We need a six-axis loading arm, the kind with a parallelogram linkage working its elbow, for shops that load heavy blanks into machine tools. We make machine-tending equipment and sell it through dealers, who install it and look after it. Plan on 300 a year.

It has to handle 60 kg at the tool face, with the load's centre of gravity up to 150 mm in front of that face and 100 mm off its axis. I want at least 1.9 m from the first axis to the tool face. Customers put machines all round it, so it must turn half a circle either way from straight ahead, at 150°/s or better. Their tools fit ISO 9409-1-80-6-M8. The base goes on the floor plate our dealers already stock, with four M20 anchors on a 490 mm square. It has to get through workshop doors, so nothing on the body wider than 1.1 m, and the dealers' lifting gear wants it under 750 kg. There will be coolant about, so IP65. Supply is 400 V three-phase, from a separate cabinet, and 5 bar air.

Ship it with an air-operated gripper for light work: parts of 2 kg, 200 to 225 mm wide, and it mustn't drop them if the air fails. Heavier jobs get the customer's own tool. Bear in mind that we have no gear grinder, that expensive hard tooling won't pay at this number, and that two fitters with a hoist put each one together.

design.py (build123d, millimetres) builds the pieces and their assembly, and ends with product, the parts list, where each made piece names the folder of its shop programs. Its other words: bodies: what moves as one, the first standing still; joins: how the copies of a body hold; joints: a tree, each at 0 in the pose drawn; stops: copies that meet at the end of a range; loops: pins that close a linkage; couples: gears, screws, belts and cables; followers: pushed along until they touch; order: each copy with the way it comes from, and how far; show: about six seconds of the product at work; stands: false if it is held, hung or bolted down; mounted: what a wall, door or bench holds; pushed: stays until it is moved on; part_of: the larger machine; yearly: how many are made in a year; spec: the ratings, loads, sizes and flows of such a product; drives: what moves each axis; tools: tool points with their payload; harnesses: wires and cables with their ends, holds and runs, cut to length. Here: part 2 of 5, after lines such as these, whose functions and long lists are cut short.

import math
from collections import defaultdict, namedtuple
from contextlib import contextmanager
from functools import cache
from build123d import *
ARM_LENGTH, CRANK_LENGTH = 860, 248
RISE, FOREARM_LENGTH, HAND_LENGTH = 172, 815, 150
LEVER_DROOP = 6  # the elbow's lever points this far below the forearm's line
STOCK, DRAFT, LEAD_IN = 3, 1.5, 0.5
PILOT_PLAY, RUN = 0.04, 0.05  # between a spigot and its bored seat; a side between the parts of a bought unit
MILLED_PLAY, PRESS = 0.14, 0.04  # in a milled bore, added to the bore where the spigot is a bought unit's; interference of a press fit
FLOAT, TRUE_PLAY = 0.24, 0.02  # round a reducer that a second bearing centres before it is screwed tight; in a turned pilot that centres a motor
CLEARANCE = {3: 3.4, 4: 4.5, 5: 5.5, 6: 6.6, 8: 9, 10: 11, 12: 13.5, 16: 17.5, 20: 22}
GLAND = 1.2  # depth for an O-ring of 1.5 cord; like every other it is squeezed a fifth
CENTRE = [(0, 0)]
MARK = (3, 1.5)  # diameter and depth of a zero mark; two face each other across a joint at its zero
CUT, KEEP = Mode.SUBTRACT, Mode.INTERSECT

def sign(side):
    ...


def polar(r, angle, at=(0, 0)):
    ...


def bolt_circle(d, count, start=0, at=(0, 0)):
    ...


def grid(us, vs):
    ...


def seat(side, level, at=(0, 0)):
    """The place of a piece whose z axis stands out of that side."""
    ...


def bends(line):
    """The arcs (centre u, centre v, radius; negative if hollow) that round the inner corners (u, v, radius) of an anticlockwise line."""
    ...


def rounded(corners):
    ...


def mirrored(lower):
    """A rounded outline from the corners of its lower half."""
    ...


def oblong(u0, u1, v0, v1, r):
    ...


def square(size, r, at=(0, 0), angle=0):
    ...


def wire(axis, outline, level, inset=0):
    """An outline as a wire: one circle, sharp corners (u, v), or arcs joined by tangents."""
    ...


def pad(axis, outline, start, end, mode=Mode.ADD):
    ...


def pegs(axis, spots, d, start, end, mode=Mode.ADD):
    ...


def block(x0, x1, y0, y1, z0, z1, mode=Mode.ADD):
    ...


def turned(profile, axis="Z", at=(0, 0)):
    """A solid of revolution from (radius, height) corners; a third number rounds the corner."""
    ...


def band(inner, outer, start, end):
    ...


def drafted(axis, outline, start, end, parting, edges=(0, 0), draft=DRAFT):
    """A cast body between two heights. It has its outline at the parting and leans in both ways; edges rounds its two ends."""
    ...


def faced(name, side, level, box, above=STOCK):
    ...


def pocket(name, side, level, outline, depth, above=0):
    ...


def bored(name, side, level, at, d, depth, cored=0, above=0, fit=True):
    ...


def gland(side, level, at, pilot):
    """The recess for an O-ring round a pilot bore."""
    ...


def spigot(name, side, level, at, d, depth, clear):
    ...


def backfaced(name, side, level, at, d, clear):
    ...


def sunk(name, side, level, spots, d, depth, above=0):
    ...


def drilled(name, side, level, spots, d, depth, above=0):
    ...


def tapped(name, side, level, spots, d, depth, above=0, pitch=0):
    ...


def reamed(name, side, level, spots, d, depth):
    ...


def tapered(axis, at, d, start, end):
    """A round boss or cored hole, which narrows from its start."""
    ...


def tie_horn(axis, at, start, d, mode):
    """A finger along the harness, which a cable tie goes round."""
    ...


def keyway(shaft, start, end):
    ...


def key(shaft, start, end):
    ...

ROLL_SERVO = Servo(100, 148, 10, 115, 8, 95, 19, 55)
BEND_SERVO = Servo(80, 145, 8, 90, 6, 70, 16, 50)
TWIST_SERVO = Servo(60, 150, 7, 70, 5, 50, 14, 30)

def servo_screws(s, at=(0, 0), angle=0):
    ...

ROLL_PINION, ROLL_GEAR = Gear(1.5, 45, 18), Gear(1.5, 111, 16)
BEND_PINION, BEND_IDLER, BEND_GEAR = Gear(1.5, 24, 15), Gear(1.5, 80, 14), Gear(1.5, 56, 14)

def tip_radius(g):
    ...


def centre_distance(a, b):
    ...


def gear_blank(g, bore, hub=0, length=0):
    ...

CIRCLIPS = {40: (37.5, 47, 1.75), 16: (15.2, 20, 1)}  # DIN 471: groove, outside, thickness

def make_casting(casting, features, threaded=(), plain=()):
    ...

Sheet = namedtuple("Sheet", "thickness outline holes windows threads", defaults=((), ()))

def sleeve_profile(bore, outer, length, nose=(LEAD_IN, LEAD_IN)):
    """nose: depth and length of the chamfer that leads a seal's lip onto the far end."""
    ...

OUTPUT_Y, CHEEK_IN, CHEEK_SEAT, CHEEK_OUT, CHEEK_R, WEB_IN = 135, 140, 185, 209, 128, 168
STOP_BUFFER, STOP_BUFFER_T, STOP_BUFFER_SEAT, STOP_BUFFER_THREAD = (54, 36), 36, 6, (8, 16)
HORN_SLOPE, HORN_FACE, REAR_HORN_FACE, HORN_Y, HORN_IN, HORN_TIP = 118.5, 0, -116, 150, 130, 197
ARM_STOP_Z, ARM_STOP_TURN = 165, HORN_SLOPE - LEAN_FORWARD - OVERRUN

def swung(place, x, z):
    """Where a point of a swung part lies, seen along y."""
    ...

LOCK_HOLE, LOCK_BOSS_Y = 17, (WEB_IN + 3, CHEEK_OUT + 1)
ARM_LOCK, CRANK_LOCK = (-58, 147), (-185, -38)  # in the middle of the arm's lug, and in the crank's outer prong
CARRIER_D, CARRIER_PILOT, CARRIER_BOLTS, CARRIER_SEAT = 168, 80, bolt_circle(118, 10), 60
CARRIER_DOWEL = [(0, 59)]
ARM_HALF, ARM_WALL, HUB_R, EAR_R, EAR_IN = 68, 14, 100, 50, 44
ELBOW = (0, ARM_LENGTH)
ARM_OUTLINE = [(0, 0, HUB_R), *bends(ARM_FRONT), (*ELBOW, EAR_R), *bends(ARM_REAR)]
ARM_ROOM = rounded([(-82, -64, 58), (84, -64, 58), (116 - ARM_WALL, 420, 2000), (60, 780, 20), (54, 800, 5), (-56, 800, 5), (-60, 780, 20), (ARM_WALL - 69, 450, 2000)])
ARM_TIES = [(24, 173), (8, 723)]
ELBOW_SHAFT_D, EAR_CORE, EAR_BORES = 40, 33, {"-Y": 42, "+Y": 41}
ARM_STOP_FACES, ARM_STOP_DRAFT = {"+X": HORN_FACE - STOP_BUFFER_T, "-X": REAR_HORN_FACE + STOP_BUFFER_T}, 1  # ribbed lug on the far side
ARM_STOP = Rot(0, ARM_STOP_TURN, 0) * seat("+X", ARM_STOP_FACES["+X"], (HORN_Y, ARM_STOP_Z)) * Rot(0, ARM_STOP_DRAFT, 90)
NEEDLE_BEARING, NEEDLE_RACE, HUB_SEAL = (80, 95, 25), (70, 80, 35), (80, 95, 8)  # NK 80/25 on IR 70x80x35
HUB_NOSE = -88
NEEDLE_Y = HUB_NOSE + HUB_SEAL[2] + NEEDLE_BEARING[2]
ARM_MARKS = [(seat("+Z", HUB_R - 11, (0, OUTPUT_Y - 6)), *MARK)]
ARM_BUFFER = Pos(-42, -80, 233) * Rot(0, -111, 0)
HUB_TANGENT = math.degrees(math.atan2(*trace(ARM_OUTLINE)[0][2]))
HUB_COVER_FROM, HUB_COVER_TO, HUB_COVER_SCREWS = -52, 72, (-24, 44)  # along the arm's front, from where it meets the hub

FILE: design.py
ARM_FEATURES = [
    bored("reducer face", "+Y", OUTPUT_Y, (0, 0), 2 * HUB_R, 0, above=STOCK, fit=False),
    spigot("hub step", "+Y", OUTPUT_Y, (0, 0), 178, 12, 196),
    bored("carrier pilot", "+Y", OUTPUT_Y, (0, 0), CARRIER_PILOT, 6),
    tapped("carrier bolts", "+Y", OUTPUT_Y, CARRIER_BOLTS, 12, 23),
    reamed("carrier dowel", "+Y", OUTPUT_Y, CARRIER_DOWEL, 10, 12),
    *[f for side in ("+Y", "-Y") for f in (
        bored("ear face", side, sign(side) * ARM_HALF, ELBOW, 60, 1, EAR_CORE, fit=False),
        bored("ear hole", side, sign(side) * (ARM_HALF - 1), ELBOW, EAR_BORES[side] - 0.5, ARM_HALF - EAR_IN, EAR_CORE, fit=False))],
    *[bored("elbow shaft bore", "-Y", 1 - ARM_HALF, ELBOW, d, depth, d - 0.5) for d, depth in zip(EAR_BORES.values(), (ARM_HALF - EAR_IN, 2 * ARM_HALF))],
    bored("hub nose", "-Y", HUB_NOSE, (0, 0), 134, 0, 88, STOCK, fit=False),
    bored("stub relief", "-Y", NEEDLE_Y - STOCK, (0, 0), 86, 2 * STOCK, fit=False),
    bored("needle bearing seat", "-Y", HUB_NOSE, (0, 0), NEEDLE_BEARING[1] - PRESS / 2, NEEDLE_Y - HUB_NOSE, 86),
    tapped("equipment screw", "-Y", -ARM_HALF, [(-50, 785)], 6, 8),
    drilled("locking hole", "+Y", HORN_Y + STOP_BUFFER[1] / 2, [swung(Rot(0, ARM_STOP_TURN, 0), *ARM_LOCK)], LOCK_HOLE, 30),
]
BUFFER_SCREWS = (-22, 22)


def on_hub(along):
    return Rot(0, HUB_TANGENT + math.degrees(max(along, 0) / HUB_R), 0) * Pos(min(along, 0), 0, HUB_R)


ARM_JIG_HOLES = [(ARM_STOP, *STOP_BUFFER_THREAD), *[(ARM_BUFFER * Pos(x, 0, 0), 6, 14) for x in BUFFER_SCREWS], *[(on_hub(along), 5, 9) for along in HUB_COVER_SCREWS]]


@cache
def arm_skin():
    spread = HORN_Y * math.tan(math.radians(ARM_STOP_DRAFT))
    back, front = ARM_STOP_FACES["-X"] - spread, ARM_STOP_FACES["+X"] + spread
    lug = drafted("Y", oblong(back, front, CHEEK_R, HORN_TIP + 1, 5), -8, HORN_Y + STOP_BUFFER[1] / 2, 0, draft=ARM_STOP_DRAFT)
    rib = drafted("Y", rounded([(back + 10, 40, 6), (30, 70, 6), (front - 4, HORN_TIP - 3, 6), (back + 10, HORN_TIP - 3, 6)]), 52, OUTPUT_Y - 15, 52, (0, 2))
    with BuildPart() as p:
        add(drafted("Y", ARM_OUTLINE, -ARM_HALF, ARM_HALF, 0, (12, 12)))
        add(turned([(0, 40), (HUB_R - 3, 40), (HUB_R - 6, OUTPUT_Y + STOCK), (0, OUTPUT_Y + STOCK)], "Y"))
        add(drafted("Y", rounded([(-28, 194, 4), (18, 208, 4), (-20, 308, 4), (-66, 293, 4)]), -92, -50, -50))  # buffer pad
        add([Rot(0, ARM_STOP_TURN, 0) * solid for solid in (lug, rib)])
        add(tapered("Y", (0, 0), 130, 2 - ARM_HALF, HUB_NOSE - STOCK))
        add(tapered("Y", (0, 0), 90, HUB_NOSE - STOCK, NEEDLE_Y - STOCK), mode=CUT)
        add(Solid.make_loft([wire("Y", [(-140, 65), (24, 120), (-34, 192), (-120, 215)], -ARM_HALF - 0.5), wire("Y", [(-140, 95), (-70, 118), (-80, 180), (-120, 190)], 6 - ARM_HALF)], ruled=True), mode=CUT)  # relief for the crank
    return p.part


@cache
def arm_room():
    with BuildPart() as p:
        add(drafted("Y", ARM_ROOM, ARM_WALL - ARM_HALF, ARM_HALF - ARM_WALL, 0, (3, 3)))
        pad("Y", oblong(-110, 110, 782, 960, 8), -EAR_IN, EAR_IN)  # gap between the ears
        pad("Y", rounded([(-150, -150, 8), (135, -150, 8), (0, 0, 8), (-40, 95, 8), (-150, 95, 8)]), -40, 40)  # cable slot
        pad("X", oblong(-36, 36, -30, 4, 8), 50, 140)  # hand hole
        pegs("Y", [ELBOW], EAR_CORE, -ARM_HALF, ARM_HALF)
        add(tapered("Y", (0, 0), 136, -60, -41), mode=CUT)
        add(turned([(0, 0), (70, 0), (68, 100, 10), (0, 100)], "Y"))
        pegs("Y", ARM_TIES, 14, -60, 60, CUT)
        for x, z in ARM_TIES:
            tie_horn("Z", (x - 1, 0), z, 11, CUT)
    return p.part


@cache
def cast_upper_arm():
    return arm_skin() - arm_room()


def make_upper_arm():
    return make_casting(cast_upper_arm(), ARM_FEATURES, ARM_JIG_HOLES, ARM_MARKS)


HUB_COVER_T, HUB_COVER_HALF, HUB_COVER_CORNER = 1.5, 54, 20


def make_hub_cover():
    with BuildPart() as p:
        with BuildSketch(Plane(on_hub(0) * Pos(0, 0, HUB_COVER_T / 2) * Rot(0, 90, 0))) as strip:
            Rectangle(HUB_COVER_T, 2 * HUB_COVER_HALF)
        extrude(strip.sketch, amount=HUB_COVER_FROM)
        revolve(strip.sketch, Axis.Y, math.degrees(HUB_COVER_TO / HUB_R))
        with Locations([on_hub(along) * Pos(0, y, 0) * Rot(0, 0, 45) for along in (HUB_COVER_FROM, HUB_COVER_TO) for y in (-HUB_COVER_HALF, HUB_COVER_HALF)]):
            Box(HUB_COVER_CORNER * math.sqrt(2), HUB_COVER_CORNER * math.sqrt(2), 20, mode=CUT)
        with Locations([on_hub(along) for along in HUB_COVER_SCREWS]):
            Cylinder(CLEARANCE[5] / 2, 10, mode=CUT)
    return p.part


# ---------------------------------------------------------------- crank and link
LINK_Y, EYE_HALF, FORK_HALF, PRONG_IN = -99, 16, 18, -70
CRANK_OUT, CRANK_CORE, LEVER_OUT = -152, 44, -130
PIN_D, PIN_HEAD, PIN_SPACER = 20, 30, 3
SEAL_DISC = 0.3
PIN_Y, PIN_SEAT = LINK_Y - EYE_HALF - SEAL_DISC, PIN_D - 0.02  # the ground pin slides through its cones by hand, and its nut clamps them
PIN_THREAD = (16, 2, 20)  # diameter, pitch, length
LINK_BEARING = (PIN_D, 42, 15)  # 32004 X
CRANK_PIN = (-CRANK_LENGTH, 0)
CRANK_OUTLINE = [(0, 0, 101), (-215, 104, -60), (-256, 4, 40), (-256, -10, 40)]
CRANK_STUD, CRANK_BUFFER_X, CRANK_BUFFER_Z = (-149, 8), -175, -72


def pin_features(at, outer):
    return [
        bored("pin head bore and spacer seat", "-Y", outer, at, PIN_HEAD, LINK_Y + EYE_HALF + PIN_SPACER - outer),
        reamed("pin bore", "-Y", LINK_Y + EYE_HALF + PIN_SPACER, [at], PIN_D, 12),
    ]


def pin_profile(outer):
    """A shouldered link pin; z = 0 under its head, M16 at the far end."""
    head, shank = PIN_Y - outer, PRONG_IN - PIN_Y - 1
    a, journal, b = (PIN_D - PILOT_PLAY) / 2, PIN_SEAT / 2, (PIN_HEAD - PILOT_PLAY) / 2
    return [(0, -shank - 23), (6.5, -shank - 23), (8, -shank - 21.5), (8, -shank), (a - 0.5, -shank), (a, 0.5 - shank), (a, -2 * EYE_HALF - 1),
            (journal, -2 * EYE_HALF), (journal, 0), (b, 0), (b, head - 1), (b - 1, head), (0, head)]


CRANK_FEATURES = [
    bored("reducer face", "-Y", -OUTPUT_Y, (0, 0), 206, 0, CRANK_CORE, STOCK, fit=False),
    bored("carrier pilot", "-Y", -OUTPUT_Y, (0, 0), CARRIER_PILOT, 6, CRANK_CORE),
    tapped("carrier bolts", "-Y", -OUTPUT_Y, CARRIER_BOLTS, 12, 23),
    reamed("carrier dowel", "-Y", -OUTPUT_Y, CARRIER_DOWEL, 10, 12),
    *pin_features(CRANK_PIN, CRANK_OUT),
    tapped("zero mark", "-Y", CRANK_OUT - 6, [CRANK_STUD], 8, 16),
    drilled("locking hole", "-Y", CRANK_OUT, [CRANK_LOCK], LOCK_HOLE, 22),
    faced("stub end", "+Y", NEEDLE_Y, (-42, 42, -42, 42)),
    spigot("race seat", "+Y", NEEDLE_Y, (0, 0), NEEDLE_RACE[0] + PRESS, NEEDLE_RACE[2], 84),
    tapped("buffer screws", "-Z", CRANK_BUFFER_Z, [(CRANK_BUFFER_X + x, LINK_Y) for x in BUFFER_SCREWS], 6, 14),
]
CRANK_MARKS = [(seat("+Z", 100.5, (0, 9 - OUTPUT_Y)), *MARK)]


@cache
def cast_crank():
    with BuildPart() as prong:
        add(drafted("Y", CRANK_OUTLINE, CRANK_OUT, -132, LINK_Y, (5, 0)))
        add(turned([(0, -125), (CHEEK_R, -125), (CHEEK_R + 10, -160), (0, -160)], "Y"), mode=CUT)
    with BuildPart() as p:
        add(drafted("Y", CRANK_OUTLINE, -132, PRONG_IN, LINK_Y, (0, 4)))
        add(prong.part)
        add(drafted("Y", [(0, 0, 96)], -OUTPUT_Y - STOCK, -130, -130))
        add(tapered("Y", (0, 0), NEEDLE_RACE[0] + 6.5, -75, NEEDLE_Y + STOCK))  # stub for the needle bearing
        add(drafted("Y", oblong(CRANK_STUD[0] - 13, CRANK_STUD[0] + 11, -8, 42, 4), CRANK_OUT - 6, -145, -145, draft=5))
        pad("Y", oblong(CRANK_BUFFER_X - 40, CRANK_BUFFER_X + 40, CRANK_BUFFER_Z, -40, 2), LINK_Y - 22, LINK_Y + 22)
        block(CRANK_BUFFER_X - 42, CRANK_BUFFER_X + 42, LINK_Y - 23, LINK_Y + 23, -100, CRANK_BUFFER_Z, CUT)
        pad("Y", rounded([(-320, -80, 5), (-222, -80, 5), (-212, -46, 8), (-110, -30, 20), (-75, 110, 5), (-320, 110, 5)]), LINK_Y - FORK_HALF, LINK_Y + FORK_HALF, CUT)
        pegs("Y", CENTRE, CRANK_CORE, -145, -40, CUT)  # the hub is cored out
        add(turned([(38.5, PRONG_IN + 1), (39.2, -95, 4), (76, -95, 6), (79, PRONG_IN + 1)], "Y"), mode=CUT)
    return p.part


def make_crank():
    return make_casting(cast_crank(), CRANK_FEATURES, plain=CRANK_MARKS)


LINK_WEB, LINK_BELLY, LINK_EYE = 12, 22, 33
LINK_OUTLINE = [(0, 0, LINK_EYE), *bends([(31, 10), (-21, 180, 60), (-9, 591, 200), (LINK_EYE, 855)]), (*ELBOW, LINK_EYE), *bends([(-32, 868), (-116, 506, 40), (-120, 261, 60), (-62, 60, 200), (-31, -10)])]
LINK_BUFFER_X, LINK_BUFFER_Z = -23, 236
LINK_FEATURES = [
    *[f for side in ("-Y", "+Y") for at in ((0, 0), ELBOW) for f in (
        bored("eye face", side, sign(side) * EYE_HALF, at, 64, 0, above=LINK_BELLY - EYE_HALF + 1, fit=False),
        bored("bearing seat", side, sign(side) * EYE_HALF, at, LINK_BEARING[1] - PRESS, LINK_BEARING[2]))],
    sunk("shoulder bores", "+Y", 1, [(0, 0), ELBOW], 37, 3),
    pocket("buffer seat", "+X", LINK_BUFFER_X, oblong(-36, 36, LINK_BUFFER_Z - 40, LINK_BUFFER_Z + 40, 11), 0, 5),
    tapped("buffer screws", "+X", LINK_BUFFER_X, [(0, LINK_BUFFER_Z + z) for z in BUFFER_SCREWS], 6, 14),
]


@cache
def cast_link():
    def belly(y, ramp):
        return wire("Y", [(-140, -70 - ramp), (10, 245 - ramp), (10, 318 + ramp), (-140, 542 + ramp)], y)

    with BuildPart() as p:
        add(Solid.make_loft([belly(-LINK_BELLY, 0), belly(-LINK_WEB, 30), belly(LINK_WEB, 30), belly(LINK_BELLY, 0)], ruled=True))
        block(-150, 50, -LINK_WEB, LINK_WEB, -120, 920)
        add(drafted("Y", LINK_OUTLINE, -30, 30, 0), mode=KEEP)
        add([drafted("Y", [(*at, 29)], -EYE_HALF - STOCK, EYE_HALF + STOCK, 0) for at in ((0, 0), ELBOW)])
    return p.part


def make_link():
    return make_casting(cast_link(), LINK_FEATURES)


KEEPER_PIN_SCREWS, KEEPER_LEVER_SCREW = [(-7, 2), (7, 2)], (0, -21)
KEEPER = Sheet(3, [(0, -19, 9), (0, 1, 17)], [(CLEARANCE[4], [*KEEPER_PIN_SCREWS, KEEPER_LEVER_SCREW])])
LEVER_PIN_FEATURES = [tapped("keeper screws", "+Z", PIN_Y - LEVER_OUT, KEEPER_PIN_SCREWS, 4, 9)]
CRANK_PIN_FEATURES = [pocket("spanner flat", "-Z", pin_profile(CRANK_OUT)[0][1], oblong(x - 9, x + 9, -14, 14, 4), 4) for x in (-15, 15)]  # hold the pin against its nut
PIN_SPACER_PROFILE = band(PIN_D + 0.2, 29.5, 0, PIN_SPACER - SEAL_DISC)
# The nut, at 80 Nm, clamps head, cones and spacers to the prong. The cone spacer is ground to its pair for 0.02 of preload
CONE_GAP = 2 * (EYE_HALF - LINK_BEARING[2])
CONE_SPACER = band(PIN_D + 0.2, 27, 0, CONE_GAP)

# ---------------------------------------------------------------- elbow housing; elbow axis at the origin, forearm along +x
ROLL_AXIS = (0, RISE)
ROLL_MOTOR_BEARING = -18
ROLL_MOTOR = polar(centre_distance(ROLL_PINION, ROLL_GEAR), ROLL_MOTOR_BEARING, ROLL_AXIS)
HOUSING_REAR, HOUSING_FRONT, HOUSING_DECK, HOUSING_TOP, FAR_CHEEK, BOSS_Y = -20, 88, 292, 315, 118, 140
LEVER_PIN = polar(CRANK_LENGTH, 180 + LEVER_DROOP)
HOUSING_SECTION = rounded([(-122, 56, 6), (-70, 54, 20), (150, 59, 30), (188, 100, 40), (188, 175, 40), (110, 264, 20), (104, HOUSING_DECK, 6), (-52, HOUSING_DECK, 10), (-84, 262, 20), (-94, 226, 8), (-110, 212, 8), (-112, 164, 8), (-122, 150, 8)])
LEVER_OUTLINE = [(0, 0, 57), *bends([(50, -28), (86, 50, 20), (86, 138, 12), (-16, 138, 8), (-16, 86, 10), (-116, 90, 50), (-258, 2)]), (*LEVER_PIN, 31), (-66, -22, -10)]
CHEEK_OUTLINE = [(0, 0, 57), *bends([(50, -28), (86, 50, 20), (86, 100, 8), (-16, 100, 8), (-16, 58, 6), (-100, 58, 12), (-100, 10, 12), (-40, -40)])]
ROLL_CHAMBER, CHAMBER_FLOOR = [(*ROLL_AXIS, 88.5), (*ROLL_MOTOR, 41)], 22  # closed, and close round the gears, so that the grease stays at the teeth
HOUSING_POCKET, HOUSING_POCKET_Y = oblong(38, 74, 78, 196, 10), 122  # lightens the far side
HOUSING_RIM, HOUSING_RIM_X = 119.5, 74
LEVER_POCKETS = [rounded([(-170, 44, 4), (-72, 24, 8), (-72, 0, 6), (-50, 0, 6), (-28, 46, 6), (-64, 46, 6), (-64, 74, 6), (-112, 75, 30)])]  # in its inner side
POCKET_DEPTH = 20
HOUSING_TROUGH, HOUSING_TROUGH_Y = rounded([(4, 38, 6), (58, 38, 6), (56, 66, 10), (32, 80, 12), (6, 68, 10)]), (-102, 94)  # cores out the roots of lever and cheek
LEVER_FORK = rounded([(-320, -90, 5), (-85, -90, 5), (-85, 10, 20), (-194, 32, 3), (-205, 50, 3), (-320, 50, 5)])
REAR_COVER_OUTLINE = [(*polar(5, 95, ROLL_AXIS), 101), *[(*polar(23, a, ROLL_AXIS), 83.5) for a in (180, 280)], (*ROLL_MOTOR, 73)]  # flattened toward the lever
REAR_COVER_SCREWS = [*[polar(96, a, ROLL_AXIS) for a in (62, 110, 160, 200, 262)], *[polar(64, a, ROLL_MOTOR) for a in (-90, 0, 80)]]
REAR_COVER_DOWELS = [polar(96, 135, ROLL_AXIS), polar(64, -18, ROLL_MOTOR)]
ROLL_CASE_D, ROLL_CASE_BOLTS = 180, bolt_circle(198, 12, 15)
ELBOW_BEARING, ELBOW_BEARING_Y = (ELBOW_SHAFT_D, 68, 19), 112  # 32008 X
ELBOW_SEAL, CAP_SCREWS = (48, 62, 8), bolt_circle(92, 6, 30)
STAY_SCREWS = [(-86, 42), (-70, 20)]
AIR_OUTLET = (78, 262)
RAIL_Y, RAIL_SCREWS = -56, grid((15, 70), (297, 308))
HOUSING_FEATURES = [
    faced("reducer face", "+X", HOUSING_FRONT, (-125, 190, 52, 295)),
    bored("reducer pilot", "+X", HOUSING_FRONT, ROLL_AXIS, ROLL_CASE_D + MILLED_PLAY, 45, ROLL_CASE_D - 3 * STOCK),
    tapped("reducer screws", "+X", HOUSING_FRONT, [(u, RISE + v) for u, v in ROLL_CASE_BOLTS], 8, 21),
    pocket("cover face", "-X", HOUSING_REAR, [(u, v, r + 2) for u, v, r in REAR_COVER_OUTLINE], 0, STOCK),
    tapped("cover screws", "-X", HOUSING_REAR, REAR_COVER_SCREWS, 8, 19),
    tapped("air outlet", "-X", HOUSING_REAR + 2, [AIR_OUTLET], 10, 10),
    reamed("cover dowels", "-X", HOUSING_REAR, REAR_COVER_DOWELS, 8, 10),
    *[f for side in ("-Y", "+Y") for f in (
        bored("cap face", side, sign(side) * BOSS_Y, (0, 0), 112, 0, 52, STOCK, fit=False),
        bored("bearing seat", side, sign(side) * BOSS_Y, (0, 0), ELBOW_BEARING[1] - PRESS, BOSS_Y - ELBOW_BEARING_Y, 52),
        bored("seal seat", side, sign(side) * ELBOW_BEARING_Y, (0, 0), ELBOW_SEAL[1], 12, 52),
        tapped("cap screws", side, sign(side) * BOSS_Y, CAP_SCREWS, 5, 12))],
    *pin_features(LEVER_PIN, LEVER_OUT),
    tapped("keeper screw", "-Y", LEVER_OUT, [(LEVER_PIN[0], LEVER_PIN[1] + KEEPER_LEVER_SCREW[1])], 4, 9),
    tapped("equipment screws", "-Y", RAIL_Y, RAIL_SCREWS, 6, 12),
    tapped("stay screws", "+Y", FAR_CHEEK, STAY_SCREWS, 8, 18),
]
HOUSING_MARKS = [(seat("+Z", HOUSING_DECK, (HOUSING_FRONT - 6, 0)), *MARK)]


@cache
def cast_elbow_housing():
    front, rear = HOUSING_FRONT + STOCK, HOUSING_REAR - STOCK
    with BuildPart() as rim:
        add(drafted("X", [(*ROLL_AXIS, HOUSING_RIM)], HOUSING_RIM_X - 3, front, front))
        pad("Z", [(HOUSING_RIM_X + 2, -125), (front, -125), (front, -40), (HOUSING_RIM_X - 2, -40)], 120, HOUSING_TOP, KEEP)
    with BuildPart() as p:
        add(drafted("X", HOUSING_SECTION, HOUSING_REAR + 2, front, HOUSING_REAR, (4, 0), draft=0))  # draws along y, as its section narrows both ways from the lever
        add(rim.part)
        add(drafted("X", REAR_COVER_OUTLINE, rear, 0, 0))
        add([drafted("Z", oblong(-2, 86, y - 0.6, y + 30, 2), 272, HOUSING_TOP, 272) for y in (RAIL_Y, 70)])  # equipment rails
        add(drafted("Y", LEVER_OUTLINE, LEVER_OUT, PRONG_IN, PRONG_IN, (3, 0)))
        add(drafted("Y", CHEEK_OUTLINE, -PRONG_IN, FAR_CHEEK, -PRONG_IN, (0, 3)))
        add([turned([(0, s * 100), (54.5, s * 100), (53, s * (BOSS_Y + STOCK)), (0, s * (BOSS_Y + STOCK))], "Y") for s in (-1, 1)])
        add(drafted("Y", oblong(-18, 24, 44, 62, 2), 100, BOSS_Y - 2, 100))  # web over the far boss
        pad("Y", LEVER_FORK, LINK_Y - FORK_HALF, LINK_Y + FORK_HALF, CUT)
        add([drafted("Y", outline, PRONG_IN - POCKET_DEPTH, PRONG_IN, PRONG_IN, (3, 0)) for outline in LEVER_POCKETS], mode=CUT)
        add(drafted("Y", HOUSING_TROUGH, *HOUSING_TROUGH_Y, PRONG_IN, (3, 2), draft=1), mode=CUT)
        add(drafted("Y", HOUSING_POCKET, HOUSING_POCKET_Y, 190, 190, (5, 0), draft=2), mode=CUT)
        add(drafted("X", ROLL_CHAMBER, rear, CHAMBER_FLOOR, rear, (0, 4)), mode=CUT)
        add(turned([(0, 10), (74, 10), (75, 45), (ROLL_CASE_D / 2 - 4, 45), (ROLL_CASE_D / 2 - 2.5, 100), (0, 100)], "X", ROLL_AXIS), mode=CUT)
        add([tapered("Y", (0, 0), 57, s * 60, s * 150) for s in (-1, 1)], mode=CUT)
    return p.part


def make_elbow_housing():
    return make_casting(cast_elbow_housing(), HOUSING_FEATURES, plain=HOUSING_MARKS)


# The shaft is stepped: each seat meets only its own ear, and the collar stops the press. The cones stand still on it and slide off by hand
SHAFT_HALF, SHAFT_THREAD, SHAFT_PITCH, SHAFT_THREAD_LENGTH, SHAFT_SEAT, NUT_WASHER = 148, 35, 1.5, 15, 130.5, 2.5
CONE_SEAT, FAR_SEAT, NEAR_SEAT = ELBOW_SHAFT_D - 0.02, EAR_BORES["+Y"] + PRESS, EAR_BORES["-Y"] + PRESS
ELBOW_SHAFT_END = [(CONE_SEAT / 2, SHAFT_SEAT - 1), (19, SHAFT_SEAT), (SHAFT_THREAD / 2, SHAFT_SEAT), (SHAFT_THREAD / 2, SHAFT_HALF - 1.5), (16, SHAFT_HALF), (0, SHAFT_HALF)]
ELBOW_SHAFT = [*[(r, -z) for r, z in reversed(ELBOW_SHAFT_END)], (CONE_SEAT / 2, 2 - ARM_HALF), (FAR_SEAT / 2, 3 - ARM_HALF), (FAR_SEAT / 2, EAR_IN - 2), (NEAR_SEAT / 2, EAR_IN - 1),
               (NEAR_SEAT / 2, ARM_HALF - 1), (ELBOW_SEAL[0] / 2, ARM_HALF - 1), (ELBOW_SEAL[0] / 2, ELBOW_BEARING_Y - 2), (ELBOW_SEAL[0] / 2 - 1, ELBOW_BEARING_Y), (CONE_SEAT / 2, ELBOW_BEARING_Y), *ELBOW_SHAFT_END]
ELBOW_SPACER = sleeve_profile(ELBOW_SHAFT_D + 0.1, ELBOW_SEAL[0], ELBOW_BEARING_Y - ARM_HALF + 1)  # faced at fitting to set the preload
CAP_FLANGE = 6
ELBOW_CAP = [(29, -4), (33.4, -4), (33.9, -3.5), (33.9, 0), (52, 0), (52, CAP_FLANGE - 1), (51, CAP_FLANGE), (39, CAP_FLANGE), (38, 17), (31, 25), (0, 25), (0, 14), (29, 14)]
CAP_FEATURES = [drilled("screws", "+Z", CAP_FLANGE, CAP_SCREWS, CLEARANCE[5], CAP_FLANGE + 0.5)]

REAR_COVER_X, ROLL_MOTOR_X, ROLL_SEAL = -34, -60, (45, 60, 8)
REAR_COVER_FEATURES = [
    faced("joint face", "+X", HOUSING_REAR, (-108, 190, 58, 280)),
    reamed("dowels", "+X", HOUSING_REAR, REAR_COVER_DOWELS, 8.02, 9),
    faced("motor face", "-X", ROLL_MOTOR_X, (ROLL_MOTOR[0] - 55, ROLL_MOTOR[0] + 55, ROLL_MOTOR[1] - 55, ROLL_MOTOR[1] + 55)),
    gland("-X", ROLL_MOTOR_X, ROLL_MOTOR, ROLL_SERVO.pilot),
    bored("motor pilot", "-X", ROLL_MOTOR_X + GLAND, ROLL_MOTOR, ROLL_SERVO.pilot + PILOT_PLAY, HOUSING_REAR - ROLL_MOTOR_X - GLAND + 0.4, ROLL_SERVO.pilot - 2 * STOCK),
    tapped("motor screws", "-X", ROLL_MOTOR_X, servo_screws(ROLL_SERVO, ROLL_MOTOR), 8, 18),
    bored("sleeve seal", "-X", REAR_COVER_X - 2, ROLL_AXIS, ROLL_SEAL[1], ROLL_SEAL[2], 50),
    sunk("screw seats", "-X", REAR_COVER_X, REAR_COVER_SCREWS, 15, 0, 2),
    drilled("screws", "-X", REAR_COVER_X, REAR_COVER_SCREWS, CLEARANCE[8], 15),
]
ROLL_PORTS = [(seat("-X", REAR_COVER_X - 2, polar(62, a, ROLL_AXIS)), 8, 19) for a in (90, -90)]  # grease filler and drain


@cache
def cast_rear_cover():
    face = HOUSING_REAR + STOCK
    with BuildPart() as p:
        add(drafted("X", REAR_COVER_OUTLINE, REAR_COVER_X - 2, face, face, (1.5, 0)))
        add(drafted("X", square(110, 14, ROLL_MOTOR), ROLL_MOTOR_X - STOCK, -25, -25))
        pegs("X", [ROLL_AXIS], 52, -70, 0, CUT)
        pegs("X", [ROLL_MOTOR], ROLL_SERVO.pilot - 2 * STOCK, -70, 0, CUT)
    return p.part


def make_rear_cover():
    return make_casting(cast_rear_cover(), REAR_COVER_FEATURES, ROLL_PORTS)


# ---------------------------------------------------------------- axis 4: hollow cycloidal reducer (bought; its z is the forearm's x) and forearm
ROOT_X, ROOT_FACE, NECK_FACE, WRIST_X = 113, 128, 499, 513
TUBE_R, TUBE_BORE, ROOT_PILOT, NECK_PILOT, NECK = 52, 84, 90, 100, 130
ROOT_BOLTS, ROOT_DOWEL = bolt_circle(138, 16, 11.25), [(0, 69)]
NECK_BOLTS, NECK_DOWEL = grid((-54, 54), (-40, 40)) + grid((-40, 40), (-54, 54)), [(0, 57)]
ROLL_GEAR_X, ROLL_GEAR_BORE, ROLL_GEAR_BOLTS = 4, 60, bolt_circle(80, 6)
ROLL_SLEEVE_X, ROLL_SLEEVE_D, ROLL_SLEEVE_LENGTH = -40, ROLL_SEAL[0] + PRESS, 150
ROLL_SLEEVE = sleeve_profile(39, ROLL_SLEEVE_D, ROLL_SLEEVE_LENGTH)
ROLL_GEAR_BLANK = gear_blank(ROLL_GEAR, ROLL_GEAR_BORE)
ROLL_GEAR_FEATURES = [sunk("screw heads", "+Z", ROLL_GEAR.width, ROLL_GEAR_BOLTS, 11, 7), drilled("screws", "+Z", ROLL_GEAR.width, ROLL_GEAR_BOLTS, CLEARANCE[6], ROLL_GEAR.width + 0.5)]
FOREARM_FEATURES = [
    faced("root face", "-X", ROOT_X, (-108, 108, -108, 108)),
    bored("carrier pilot", "-X", ROOT_X, (0, 0), ROOT_PILOT, 6, TUBE_BORE),
    backfaced("root screw face", "-X", ROOT_FACE, (0, 0), 119.5, 220),
    drilled("root screws", "-X", ROOT_X, ROOT_BOLTS, CLEARANCE[8], 16),
    reamed("root dowel", "-X", ROOT_X, ROOT_DOWEL, 6.02, 9),
    faced("neck end", "+X", WRIST_X + 4, (-68, 68, -68, 68)),
    spigot("wrist pilot", "+X", WRIST_X + 4, (0, 0), NECK_PILOT - MILLED_PLAY, 4, 184),
    backfaced("neck screw face", "+X", NECK_FACE, (0, 0), 115.5, 184),
    drilled("neck screws", "+X", WRIST_X, NECK_BOLTS, CLEARANCE[8], 15),
    reamed("neck dowel", "+X", WRIST_X, NECK_DOWEL, 6, 8),
]
FOREARM_MARKS = [(seat("+Z", 105, (ROOT_X + 7, 0)), *MARK)]
ROOT_STUD = (seat("+Y", 105, ((ROOT_X + ROOT_FACE) / 2, 0)), 10, 19)  # mastering stud of axis 4


@cache
def cast_forearm():
    with BuildPart() as p:
        add(turned([(0, ROOT_X - STOCK), (105, ROOT_X - STOCK), (105, ROOT_FACE + STOCK), (60, ROOT_FACE + STOCK), (54, 142, 25), (TUBE_R, 200), (TUBE_R, 484, 20), (58, NECK_FACE - STOCK), (58, WRIST_X + 4 + STOCK), (0, WRIST_X + 4 + STOCK)], "X"))
        pad("X", square(NECK, 14), NECK_FACE - STOCK, WRIST_X + STOCK)
        pegs("X", CENTRE, TUBE_BORE, 100, 530, CUT)
    return p.part


def make_forearm():
    return make_casting(cast_forearm(), FOREARM_FEATURES, [ROOT_STUD], FOREARM_MARKS)


def make_roll_reducer_case():
    pilot = ROLL_CASE_D / 2
    with BuildPart() as p:
        add(turned([(78 + RUN, 45), (pilot, 45), (pilot, HOUSING_FRONT), (115, HOUSING_FRONT), (115, 99, 2), (109, 99), (109, 111, 2), (78 + RUN, 111)]))
        pegs("Z", CENTRE, 168 + 2 * RUN, 65, 95, CUT)
        pegs("Z", ROLL_CASE_BOLTS, CLEARANCE[8], HOUSING_FRONT, 111, CUT)
        pegs("Z", ROLL_CASE_BOLTS, 14.5, 100, 111, CUT)
    return p.part


def make_roll_reducer_carrier():
    pilot = (ROOT_PILOT - PILOT_PLAY) / 2
    with BuildPart() as p:
        add(turned([(33, 45), (78, 45), (78, ROOT_X), (pilot, ROOT_X), (pilot, ROOT_X + 4), (20, ROOT_X + 4), (20, 110), (22.5, 110), (22.5, 82), (33, 82)]))
        add(turned(band(150, 168, 65 + RUN, 95 - RUN)))
        pegs("Z", CENTRE, 80, 56, 70, CUT)
        pegs("Z", ROOT_BOLTS, 8, ROOT_X - 18, ROOT_X, CUT)
        pegs("Z", ROOT_DOWEL, 6, ROOT_X - 8, ROOT_X, CUT)
    return p.part


def make_roll_reducer_input():
    with BuildPart() as p:
        pegs("Z", CENTRE, ROLL_GEAR_BORE - PILOT_PLAY, ROLL_GEAR_X - 5, ROLL_GEAR_X)
        pegs("Z", CENTRE, 96, ROLL_GEAR_X, ROLL_GEAR_X + 13)
        pegs("Z", CENTRE, 66 - 2 * RUN, ROLL_GEAR_X, 81)
        pegs("Z", CENTRE, 79, 56 + RUN, 70 - RUN)
        pegs("Z", CENTRE, 49, -10, 90, CUT)
        pegs("Z", ROLL_GEAR_BOLTS, 6, ROLL_GEAR_X, ROLL_GEAR_X + 13, CUT)
    return p.part


# ---------------------------------------------------------------- wrist housing and its covers, on the forearm's axis
WRIST = (FOREARM_LENGTH, 0)
IDLER = (FOREARM_LENGTH - centre_distance(BEND_IDLER, BEND_GEAR), 0)
BEND_MOTOR = (IDLER[0] - centre_distance(BEND_PINION, BEND_IDLER), 0)
FORK_ROOT, GEAR_CHEEK, GEAR_FLOOR, GEAR_FACE, CABLE_CHEEK, CABLE_FLOOR, CABLE_FACE = 698, -72, -90, -122, 70, 82, 100
BEND_MOTOR_Y, BEND_OUTPUT_Y, BEND_SEAT, BEND_TEETH_Y = -55, -62, -86, -105
OVAL_X, OVAL_R = 684, 86
GEAR_CASE = [(OVAL_X, 0, OVAL_R), (*WRIST, OVAL_R)]
GEAR_COVER_SCREWS = [*[polar(78.5, a, WRIST) for a in range(-90, 91, 30)], *[polar(78.5, a, (OVAL_X, 0)) for a in range(90, 271, 30)], (757, 78.5), (757, -78.5)]
GEAR_COVER_DOWELS = [(786, 79.5), polar(79.5, 225, (OVAL_X, 0))]
WRIST_BODY = mirrored([(WRIST_X - 20, -67, 12), (568, -67, 30), (598, -84, 30), (740, -84, 12)])
CABLE_SIDE = [*bends([(600, 83), (533, 52, 14), (533, -52, 14), (600, -83, 30), (720, -83, 100), (830, -58)]), (*WRIST, 60), *bends([(830, 58), (720, 83, 100), (600, 83, 30), (533, 52)])]
CABLE_DUCT = [(u, v, max(r - 15, 5)) if r > 15 else (u + 8, v * 0.85, 6) for u, v, r in CABLE_SIDE]
CABLE_COVER_SCREWS = [(542, 0), *grid((612, 706), (-73.5, 73.5)), *[polar(51, a, WRIST) for a in (-75, 0, 75)]]
BEND_CASE_BOLTS, BEND_CARRIER_BOLTS, BEND_DOWEL = bolt_circle(123, 12, 15), bolt_circle(64, 6), [(0, 32)]
TRUNNION_BEARING, IDLER_BEARING = (30, 47, 9), (15, 32, 9)  # 6906 and 6002
LID, LID_Z, LID_SCREWS = (645, 28), 78, grid((-34, 34), (-34, 34))
LID_WINDOW, NECK_SCALLOPS = (64, 16), grid((545,), (-120, 120))
LID_CLIP = (-18, 8)
DUCT_CLIP = (775, -30)
WRIST_LID = Sheet(6, square(84, 9), [(CLEARANCE[4], LID_SCREWS)], threads=[(6, [LID_CLIP])])
LID_GASKET = Sheet(1, WRIST_LID.outline, WRIST_LID.holes, [square(*LID_WINDOW)])
LID_TOP = LID_Z + LID_GASKET.thickness + WRIST_LID.thickness
HOLDING_LUG = mirrored([(868, -10, 2), (886, -10, 3), (886, -66, 3), (FOREARM_LENGTH + OVAL_R, -66, 3)])  # cast on for the first set-up, then milled off

WRIST_FEATURES = [
    faced("neck face", "-X", WRIST_X, (-84, 72, -70, 70)),
    bored("neck pilot", "-X", WRIST_X, (0, 0), NECK_PILOT, 6, 90),
    tapped("neck screws", "-X", WRIST_X, NECK_BOLTS, 8, 19),
    reamed("neck dowel", "-X", WRIST_X, NECK_DOWEL, 6.02, 9),
    faced("gear cover face", "-Y", GEAR_FACE, (595, 905, -90, 90)),
    bored("reducer seat", "-Y", GEAR_FLOOR, WRIST, 138, BEND_SEAT - GEAR_FLOOR, 104, fit=False),
    gland("-Y", BEND_SEAT, WRIST, 110),
    bored("reducer pilot", "-Y", BEND_SEAT + GLAND, WRIST, 110 + FLOAT, 20, 104),
    sunk("idler shaft face", "-Y", GEAR_FLOOR, [IDLER], 25, 0, STOCK),
    reamed("idler shaft seat", "-Y", GEAR_FLOOR, [IDLER], 14, 11),
    tapped("reducer screws", "-Y", BEND_SEAT, [(FOREARM_LENGTH + u, v) for u, v in BEND_CASE_BOLTS], 6, 14),
    tapped("gear cover screws", "-Y", GEAR_FACE, GEAR_COVER_SCREWS, 5, 13),
    reamed("gear cover dowels", "-Y", GEAR_FACE, GEAR_COVER_DOWELS, 5, 6),
    pocket("holding lug", "+Y", CABLE_FACE, oblong(872.6, 906, -78, 78, 9), CABLE_FACE - CABLE_CHEEK + 1, STOCK),
    faced("cable cover face", "+Y", CABLE_FACE, (530, 880, -85, 85)),
    pocket("motor face", "+Y", BEND_MOTOR_Y, square(80, 9, BEND_MOTOR), 0, STOCK),
    bored("motor pilot", "+Y", BEND_MOTOR_Y, BEND_MOTOR, BEND_SERVO.pilot + PILOT_PLAY, 5, 44),
    bored("trunnion bearing seat", "+Y", CABLE_FLOOR, WRIST, TRUNNION_BEARING[1] - PRESS / 2, TRUNNION_BEARING[2], 41),
    tapped("cable cover screws", "+Y", CABLE_FACE, CABLE_COVER_SCREWS, 5, 13),
    tapped("clip screw", "+Y", CABLE_FLOOR, [DUCT_CLIP], 4, 8),
    pocket("lid seat", "+Z", LID_Z, square(88, 9, LID), 0, 6),
]
GEAR_CASE_PORTS = [(Pos(OVAL_X, -104, 0) * Rot(0, a, 0) * Pos(0, 0, OVAL_R - 0.5), 8, 15) for a in (-45, -15)]  # grease outlet and vent
WRIST_SPARE = (seat("+Z", 83.3, (668, -33)), 5, 6)  # for a user's clip
WRIST_MARKS = [(seat("+X", 872.5, (CABLE_CHEEK + 5, 0)), *MARK)]
WRIST_JIG_HOLES = [(seat("+Y", BEND_MOTOR_Y, at), 6, 14) for at in servo_screws(BEND_SERVO, BEND_MOTOR)] + [(seat("+Z", LID_Z, LID) * Pos(*at), 4, 18) for at in LID_SCREWS] + GEAR_CASE_PORTS + [WRIST_SPARE]


@cache
def cast_wrist_housing():
    with BuildPart() as room:
        pad("Y", mirrored([(540, -52, 8), (574, -54, 20), (604, -71, 20), (692, -71, 8)]), -68, 55)
        pad("Y", mirrored([(552, -34, 6), (606, -64, 12), (691, -64, 8)]), 50, 95)
        pad("Y", CABLE_DUCT, CABLE_FLOOR, 110)
        pad("Y", square(78, 8, BEND_MOTOR), -70, BEND_MOTOR_Y + STOCK, CUT)
        pegs("X", CENTRE, 90, 500, 545)
    with BuildPart() as p:
        add(drafted("Y", WRIST_BODY, -81, 67, GEAR_CHEEK, (8, 8), draft=1))
        add(drafted("Y", CABLE_SIDE, 40, CABLE_FACE + STOCK, GEAR_CHEEK, draft=1))
        pad("Z", oblong(FORK_ROOT, 950, GEAR_CHEEK, CABLE_CHEEK, 28), -100, 100, CUT)
        for s in (-1, 1):
            pad("Y", [(FORK_ROOT - 10, s * 88), (FORK_ROOT + 5, s * 68), (FORK_ROOT + 5, s * 88)], -36, 36, CUT)  # relief for the tool flange
        add(drafted("Y", GEAR_CASE, GEAR_FACE - STOCK, GEAR_CHEEK, GEAR_CHEEK, draft=1))
        add(drafted("Y", [(*WRIST, 69)], GEAR_CHEEK - 1, GEAR_CHEEK + 6, GEAR_CHEEK - 1))  # keeps the reducer's screw holes blind
        add(drafted("Y", HOLDING_LUG, CABLE_CHEEK, CABLE_FACE + STOCK, CABLE_CHEEK, draft=1))
        block(480, WRIST_X - STOCK, -100, 100, -100, 100, CUT)
        add(room.part, mode=CUT)
        add(drafted("Y", [(u, v, r - 12) for u, v, r in GEAR_CASE], -130, GEAR_FLOOR, -130, (0, 3)), mode=CUT)
        add(drafted("Y", [(*IDLER, 11.5)], GEAR_FLOOR - STOCK, GEAR_FLOOR + 1, GEAR_FLOOR + 1))
        pegs("Y", [WRIST], 104, -100, -60, CUT)
        pegs("Y", [WRIST], 41, 60, 90, CUT)
        pegs("Y", [BEND_MOTOR], 44, -100, -40, CUT)
        add([turned([(0, -82), (73, -82), (52, GEAR_CHEEK), (0, GEAR_CHEEK)], "Y", at) for at in NECK_SCALLOPS], mode=CUT)
        pad("Z", square(*LID_WINDOW, LID), 60, 100, CUT)  # window for the motor's plugs
    return p.part


def make_wrist_housing():
    return make_casting(cast_wrist_housing(), WRIST_FEATURES, WRIST_JIG_HOLES, WRIST_MARKS)


GEAR_COVER_Y, ROUND_WINDOW, ROUND_COVER_SCREWS = -135, 130, bolt_circle(148, 8, 22.5)
COVER_SEAT = 6  # metal under the heads of the wrist covers' screws
GEAR_COVER_FEATURES = [
    faced("joint face", "+Y", GEAR_FACE, (592, 908, -92, 92)),
    reamed("dowels", "+Y", GEAR_FACE, GEAR_COVER_DOWELS, 5.02, 7),
    bored("round cover seat", "-Y", GEAR_COVER_Y, IDLER, 168, 0, ROUND_WINDOW - 8, STOCK, fit=False),
    gland("-Y", GEAR_COVER_Y, IDLER, ROUND_WINDOW),
    bored("round cover pilot", "-Y", GEAR_COVER_Y + GLAND, IDLER, ROUND_WINDOW, GEAR_FACE - GEAR_COVER_Y - GLAND + 0.4, ROUND_WINDOW - 8),
    sunk("screw heads", "-Y", GEAR_FACE - COVER_SEAT, GEAR_COVER_SCREWS, 10, 0, 10),
    drilled("screws", "-Y", GEAR_FACE - COVER_SEAT, GEAR_COVER_SCREWS, CLEARANCE[5], COVER_SEAT + 0.5),
    tapped("round cover screws", "-Y", GEAR_COVER_Y, [(IDLER[0] + u, v) for u, v in ROUND_COVER_SCREWS], 4, 9),
    sunk("plug seat", "-Y", GEAR_COVER_Y - 1, [WRIST], 26, 0, 4),
]
GREASE_PLUG_HOLE = tapped("grease plug", "-Y", GEAR_COVER_Y - 1, [WRIST], 16, 18, pitch=1.5)
ROUND_COVER_T, IDLER_BOSS = 8, -11.8  # the boss leaves the idler's bearings 0.2 of end float
ROUND_COVER = [(10.5, IDLER_BOSS), (10.5, -4), (64.4, -4), (64.97, -3.4), (64.97, 0), (82, 0), (82, ROUND_COVER_T - 2), (80, ROUND_COVER_T), (0, ROUND_COVER_T), (0, IDLER_BOSS)]
ROUND_COVER_FEATURES = [
    reamed("idler shaft seat", "-Z", IDLER_BOSS, CENTRE, IDLER_BEARING[0] + 0.05, 11),
    sunk("screw heads", "+Z", ROUND_COVER_T, ROUND_COVER_SCREWS, 8, 4.5),
    drilled("screws", "+Z", ROUND_COVER_T, ROUND_COVER_SCREWS, CLEARANCE[4], ROUND_COVER_T + 0.5),
    tapped("jacking holes", "+Z", ROUND_COVER_T, [polar(76, a) for a in (-130, -50, 50, 130)], 4, ROUND_COVER_T + 2),
]
CABLE_COVER_Y = 120
CABLE_COVER_FEATURES = [
    faced("joint face", "-Y", CABLE_FACE, (528, 882, -88, 88)),
    sunk("screw heads", "+Y", CABLE_FACE + COVER_SEAT, CABLE_COVER_SCREWS, 10, 0, 15),
    drilled("screws", "+Y", CABLE_FACE + COVER_SEAT, CABLE_COVER_SCREWS, CLEARANCE[5], COVER_SEAT + 0.5),
]


@cache
def cast_gear_cover():
    face = GEAR_FACE + STOCK
    with BuildPart() as p:
        add(drafted("Y", GEAR_CASE, GEAR_COVER_Y + 1, face, face, (7, 0)))
        add(drafted("Y", [(*IDLER, 83)], GEAR_COVER_Y - STOCK, -125, -125))
        add(drafted("Y", [(*WRIST, 17)], GEAR_COVER_Y - STOCK, -130, -130, draft=8))
        add(drafted("Y", [(*IDLER, ROUND_WINDOW / 2 - 2)], -145, -115, -115), mode=CUT)
    return p.part


def make_gear_cover():
    return make_casting(cast_gear_cover(), [*GEAR_COVER_FEATURES, GREASE_PLUG_HOLE])


@cache
def cast_cable_cover():
    face = CABLE_FACE - STOCK
    with BuildPart() as p:
        add(drafted("Y", [(u, v, r - 2) for u, v, r in CABLE_SIDE], face, CABLE_COVER_Y, face, (0, 9)))
        add(drafted("Y", CABLE_DUCT, face - 1, CABLE_COVER_Y - 5, face - 1, (0, 4), draft=2), mode=CUT)
    return p.part


def make_cable_cover():
    return make_casting(cast_cable_cover(), CABLE_COVER_FEATURES)


IDLER_JOURNAL = IDLER_BEARING[0] - 0.02  # the inner rings stand still, and slide on
IDLER_SHAFT = [(0, -10), (6.5, -10), (7.02, -9), (7.02, 0), (10, 0), (10, 13), (IDLER_JOURNAL / 2, 13), (IDLER_JOURNAL / 2, 42), (6.8, 43), (0, 43)]
IDLER_SEAT = IDLER_BEARING[1] - PRESS / 4
IDLER_BLANK = [(16.5, -2), (24, -2), (24, 0), (tip_radius(BEND_IDLER), 0), (tip_radius(BEND_IDLER), BEND_IDLER.width), (24, BEND_IDLER.width), (24, 18), (16.5, 18),
               (IDLER_SEAT / 2, 17.5), (IDLER_SEAT / 2, 9), (14, 9), (14, 7), (IDLER_SEAT / 2, 7), (IDLER_SEAT / 2, -1.5)]
BEND_GEAR_BORE = 16
BEND_GEAR_BLANK = gear_blank(BEND_GEAR, BEND_GEAR_BORE)


# ---------------------------------------------------------------- axis 5: flat cycloidal reducer (bought); output face at z = 0
def make_bend_reducer_case():
    with BuildPart() as p:
        add(turned(band(90 + 2 * RUN, 110, 4, 38)))
        add(turned(band(100, 136, BEND_OUTPUT_Y - BEND_SEAT, 38)))
        pegs("Z", CENTRE, 98 + 2 * RUN, 14, 28, CUT)
        pegs("Z", BEND_CASE_BOLTS, CLEARANCE[6], 20, 38, CUT)
        pegs("Z", BEND_CASE_BOLTS, 11, 32, 38, CUT)
    return p.part


def make_bend_reducer_carrier():
    with BuildPart() as p:
        pegs("Z", CENTRE, 90, 0, 38)
        pegs("Z", CENTRE, 98, 14 + RUN, 28 - RUN)
        pegs("Z", CENTRE, 40 - PILOT_PLAY, -3, 0)
        pegs("Z", CENTRE, 24 + 2 * RUN, 7, 38, CUT)
        pegs("Z", CENTRE, 35, 14, 26, CUT)
        pegs("Z", BEND_CARRIER_BOLTS, CLEARANCE[8], 0, 38, CUT)
        pegs("Z", BEND_CARRIER_BOLTS, 14.5, 29, 38, CUT)
        pegs("Z", BEND_DOWEL, 6.02, 0, 9, CUT)
    return p.part


def make_bend_reducer_input():
    with BuildPart() as p:
        pegs("Z", CENTRE, 24, 8, 43)
        pegs("Z", CENTRE, 34, 14 + RUN, 26 - RUN)
        pegs("Z", CENTRE, BEND_GEAR_BORE, 43, 59.5)
        key(BEND_GEAR_BORE, 44, 56)
        add(turned(band(*CIRCLIPS[BEND_GEAR_BORE][:2], 57, 58.1)), mode=CUT)
    return p.part


# ---------------------------------------------------------------- tilting body and axis 6; wrist centre at the origin, tool along +x
TWIST_MOTOR_X, DRUM_X, DRUM_R, EAR_Y, DECK_Z = 54, 85, 56, 56.5, 46
EAR_GAP = (-35, 42)
TWIST_CASE_BOLTS, TWIST_OUTPUT_X, TWIST_OUTPUT_BOLTS = bolt_circle(102, 12, 15), 124, bolt_circle(33, 6)
TWIST_OUTPUT_D, TWIST_DOWEL, TWIST_PILOT, TWIST_BACK = 80, [(-30, 0)], 90, DRUM_X - 14
HOOD_SCREWS, HAND_CLIP, HAND_CLIP_Z = grid((34,), (-24, 24)), (58, -6), 53
# The trunnion is pressed home on the ear's faced boss. Its journal slides in the bearing, and its head stands 1 clear: only the reducer locates axis 5
TRUNNION_SHANK, TRUNNION_SEAT, TRUNNION_JOURNAL, TRUNNION_BORE, TRUNNION_LENGTH = 26, 13.5, TRUNNION_BEARING[0] - 0.02, 19, 44
TRUNNION_FIT, TRUNNION_HEAD = TRUNNION_SHANK + 0.03, TRUNNION_SEAT + CABLE_FLOOR - EAR_Y + 1
TRUNNION = [(TRUNNION_BORE / 2 + 1, 0), (TRUNNION_SHANK / 2 - LEAD_IN, 0), (TRUNNION_FIT / 2, 1), (TRUNNION_FIT / 2, TRUNNION_SEAT), (TRUNNION_JOURNAL / 2 - LEAD_IN, TRUNNION_SEAT),
            (TRUNNION_JOURNAL / 2, TRUNNION_SEAT + 1), (TRUNNION_JOURNAL / 2, TRUNNION_HEAD), (22, TRUNNION_HEAD), (22, TRUNNION_LENGTH),
            (TRUNNION_BORE / 2 + 1, TRUNNION_LENGTH), (TRUNNION_BORE / 2, TRUNNION_LENGTH - 1), (TRUNNION_BORE / 2, 1)]
SPOOL_SCREWS = bolt_circle(37, 2, 90)
TRUNNION_HOLES = [(seat("+Z", TRUNNION_LENGTH, at), 3, 5) for at in SPOOL_SCREWS]
TILT_FEATURES = [
    faced("reducer face", "+X", DRUM_X, (-59, 59, -59, 59)),
    bored("reducer pilot", "+X", DRUM_X, (0, 0), TWIST_PILOT, DRUM_X - TWIST_BACK + GLAND, 42),
    bored("motor pilot", "+X", TWIST_BACK - GLAND, (0, 0), TWIST_SERVO.pilot + PILOT_PLAY, 20, 42),
    tapped("reducer screws", "+X", DRUM_X, TWIST_CASE_BOLTS, 5, 13),
    pocket("motor face", "-X", TWIST_MOTOR_X, square(68, 11), 0, STOCK),
    gland("-X", TWIST_MOTOR_X, (0, 0), TWIST_SERVO.pilot),
    bored("trunnion face", "+Y", EAR_Y, (0, 0), 44, 0, above=STOCK, fit=False),
    sunk("trunnion hole", "+Y", EAR_Y, CENTRE, TRUNNION_SHANK - 0.5, EAR_Y - EAR_GAP[1] + 1),
    faced("carrier face", "-Y", BEND_OUTPUT_Y, (-50, 80, -50, 50)),
    bored("carrier pilot", "-Y", BEND_OUTPUT_Y, (0, 0), 40, 4),
    tapped("carrier bolts", "-Y", BEND_OUTPUT_Y, BEND_CARRIER_BOLTS, 8, 19),
    reamed("carrier dowel", "-Y", BEND_OUTPUT_Y, BEND_DOWEL, 6, 8),
    sunk("way for the boring bar", "-Y", BEND_OUTPUT_Y + 4, CENTRE, TRUNNION_SHANK - 0.5, EAR_GAP[0] - BEND_OUTPUT_Y - 3),
    bored("trunnion seat", "-Y", BEND_OUTPUT_Y + 4, (0, 0), TRUNNION_SHANK, EAR_Y - BEND_OUTPUT_Y - 3, TRUNNION_SHANK - 0.5),  # in line with the carrier's pilot
    pocket("hood seat", "+Z", DECK_Z - 2, oblong(0, 44, -36, 50, 7), 0, 6),
    tapped("hood screws", "+Z", DECK_Z - 2, HOOD_SCREWS, 4, 11),
    sunk("clip seat", "+Z", HAND_CLIP_Z, [HAND_CLIP], 24, 0, 4),
    tapped("clip screw", "+Z", HAND_CLIP_Z, [HAND_CLIP], 6, 10),
]
TILT_JIG_HOLES = [(seat("-X", TWIST_MOTOR_X, at), 5, 10) for at in servo_screws(TWIST_SERVO)]
TILT_MARKS = [(seat(side, DRUM_R, (x, 0)), *MARK) for side, x in (("+Y", 76), ("+Z", 80))]


def ear_gap():
    near, far = EAR_GAP
    return Solid.extrude(Face(wire("Z", [(-90, near - 2.5), (22, near), (23, 0), (22, far), (-90, far + 2.5)], -80)), (0, 0, 160))


@cache
def cast_tilting_body():
    with BuildPart() as p:
        add(drafted("Y", [(0, 0, DECK_Z + 1), (64, 8 - DECK_Z, 9), (64, DECK_Z - 8, 9)], BEND_OUTPUT_Y - STOCK, EAR_Y, 0, (0, 6)))
        add(turned([(0, 44), (44, 44), (DRUM_R, 56), (DRUM_R, DRUM_X + STOCK), (0, DRUM_X + STOCK)], "X"))
        add(tapered("Y", (0, 0), 40, EAR_Y - 1, EAR_Y + STOCK))
        add(drafted("X", oblong(*EAR_GAP, -35, 35, 4), 0, TWIST_MOTOR_X - STOCK, 0, draft=1), mode=CUT)
        add(ear_gap(), mode=CUT)
        add(tapered("X", (0, 0), 45, DRUM_X + STOCK, 40), mode=CUT)
    return p.part


def make_tilting_body():
    return make_casting(cast_tilting_body(), TILT_FEATURES, TILT_JIG_HOLES, TILT_MARKS)


HOOD_TOP, HOOD_WALL = 62, 2.5
HOOD_PLAN = rounded([(-89, -31, 5), (20, -31, 5), (20, 41, 5), (-62, 41, 12), (-72, 26, 5), (-89, 26, 5)])


def make_motor_hood():
    def shell(inset):
        with BuildPart() as s:
            extrude(Face(wire("Z", HOOD_PLAN, 31 - inset, inset)), amount=50, dir=(0, 0, 1))
            pad("Y", [(-95, 20), (30, 20), (30, HOOD_TOP - inset), (-50, HOOD_TOP - inset), (-95, 44 - inset)], -50, 50, KEEP)
        return s.part

    with BuildPart() as p:
        add(shell(0))
        pad("Z", oblong(10, 42, -31, 41, 5), DECK_Z - 2, DECK_Z + 1)
        add(shell(HOOD_WALL), mode=CUT)
        pegs("Z", HOOD_SCREWS, CLEARANCE[4], 40, 50, CUT)
    return p.part


def make_twist_reducer_case():
    with BuildPart() as p:
        pegs("Z", CENTRE, 2 * DRUM_R, DRUM_X, 105)
        pegs("Z", CENTRE, TWIST_PILOT - PILOT_PLAY, TWIST_BACK, DRUM_X)
        pegs("Z", CENTRE, 74 + 2 * RUN, TWIST_BACK, 105, CUT)
        pegs("Z", CENTRE, TWIST_OUTPUT_D + 2 * RUN, 88, 105, CUT)
        pegs("Z", CENTRE, 90 + 2 * RUN, 93, 101, CUT)
        pegs("Z", TWIST_CASE_BOLTS, CLEARANCE[5], DRUM_X, 105, CUT)
    return p.part


def make_twist_reducer_output():
    with BuildPart() as p:
        pegs("Z", CENTRE, TWIST_OUTPUT_D, 89, TWIST_OUTPUT_X)
        pegs("Z", CENTRE, 90, 93 + RUN, 101 - RUN)
        pegs("Z", CENTRE, 74, TWIST_BACK + 1, 89)
        pegs("Z", CENTRE, 24 + 2 * RUN, TWIST_BACK, 90, CUT)
        pegs("Z", CENTRE, 32, 85, 95, CUT)
        pegs("Z", TWIST_OUTPUT_BOLTS, 8, TWIST_OUTPUT_X - 15, TWIST_OUTPUT_X, CUT)
        pegs("Z", TWIST_DOWEL, 6, TWIST_OUTPUT_X - 8, TWIST_OUTPUT_X, CUT)
    return p.part


def make_twist_reducer_input():
    start = TWIST_MOTOR_X + 8
    with BuildPart() as p:
        pegs("Z", CENTRE, 24, start, 90)
        pegs("Z", CENTRE, 31, 85 + RUN, 95 - RUN)
        pegs("Z", CENTRE, TWIST_SERVO.shaft, start, TWIST_MOTOR_X + TWIST_SERVO.reach, CUT)
        keyway(TWIST_SERVO.shaft, start, TWIST_MOTOR_X + TWIST_SERVO.reach)
    return p.part


# The tool face is ISO 9409-1-80-6-M8.
TOOL_BOLTS, TOOL_DOWEL, FLANGE_SEAT = bolt_circle(80, 6, 30), [(40, 0)], 133
FLANGE_R, FLANGE_BORE = 54, (TWIST_OUTPUT_D + PILOT_PLAY) / 2
TOOL_FLANGE = [(FLANGE_BORE + LEAD_IN, 112), (FLANGE_R - 1, 112), (FLANGE_R, 113), (FLANGE_R, HAND_LENGTH - 1), (FLANGE_R - 1, HAND_LENGTH), (25.5, HAND_LENGTH), (25, HAND_LENGTH - 0.5), (25, 143), (6, 143),
               (6, TWIST_OUTPUT_X), (FLANGE_BORE, TWIST_OUTPUT_X), (FLANGE_BORE, 112 + LEAD_IN)]
TOOL_FLANGE_FEATURES = [
    sunk("screw heads", "+Z", 143, TWIST_OUTPUT_BOLTS, 14, 143 - FLANGE_SEAT),
    drilled("output screws", "+Z", FLANGE_SEAT, TWIST_OUTPUT_BOLTS, CLEARANCE[8], FLANGE_SEAT - TWIST_OUTPUT_X + 0.5),
    tapped("tool screws", "+Z", HAND_LENGTH, TOOL_BOLTS, 8, 16),
    reamed("tool dowel", "+Z", HAND_LENGTH, TOOL_DOWEL, 8, 10),
    reamed("output dowel", "-Z", TWIST_OUTPUT_X, TWIST_DOWEL, 6.02, 9),
    pocket("zero groove", "+Y", FLANGE_R, oblong(-2.5, 2.5, 122, HAND_LENGTH + 4, 2.2), 1.5),
]

# ---------------------------------------------------------------- gripper (bought) with its adapter and fingers; z is the tool's axis, the jaws move along x
GRIPPER_Z, GRIPPER_END, GRIPPER_HALF, GRIPPER_DEPTH = 172, 250, 90, 25
GRIPPER_BOLTS, ADAPTER_SEAT = [(-18, 0), (18, 0)], 158
GRIPPER_DOWELS = [(-30, 0), (30, 0)]
ADAPTER = [(0, 145), (24.4, 145), (24.98, 145.6), (24.98, HAND_LENGTH), (54, HAND_LENGTH), (54, 156), (43, GRIPPER_Z), (0, GRIPPER_Z)]
ADAPTER_FEATURES = [
    reamed("dowel", "-Z", HAND_LENGTH, TOOL_DOWEL, 8.02, 9),
    sunk("screw heads", "+Z", GRIPPER_Z, TOOL_BOLTS, 15, GRIPPER_Z - ADAPTER_SEAT),
    drilled("screws", "+Z", ADAPTER_SEAT, TOOL_BOLTS, CLEARANCE[8], 8.5),
    tapped("gripper screws", "+Z", GRIPPER_Z, GRIPPER_BOLTS, 8, 18),
    reamed("gripper dowels", "+Z", GRIPPER_Z, GRIPPER_DOWELS, 6, 8),
]
JAW_IN, JAW_T, JAW_HALF, JAW_LAP, JAW_END, FINGER_TIP = 100, 22, 22, 258, 284, 410
JAW_SHUT, JAW_OPEN = -10, 25
RODS, ROD_D, ROD_END = [(12, 236), (-12, 205)], 12, 165
PORTS = [(-62, 214), (62, 214)]
FINGER_SCREWS = [(-11, 271), (11, 271)]
FINGER_SIDE = [(JAW_HALF, JAW_LAP, 1), (JAW_HALF, 308, 2), (14, 316, 7), (14, 376, 7), (19, 384, 2), (19, FINGER_TIP, 2)]
FINGER_OUTLINE = rounded([*FINGER_SIDE, *[(-u, v, r) for u, v, r in reversed(FINGER_SIDE)]])
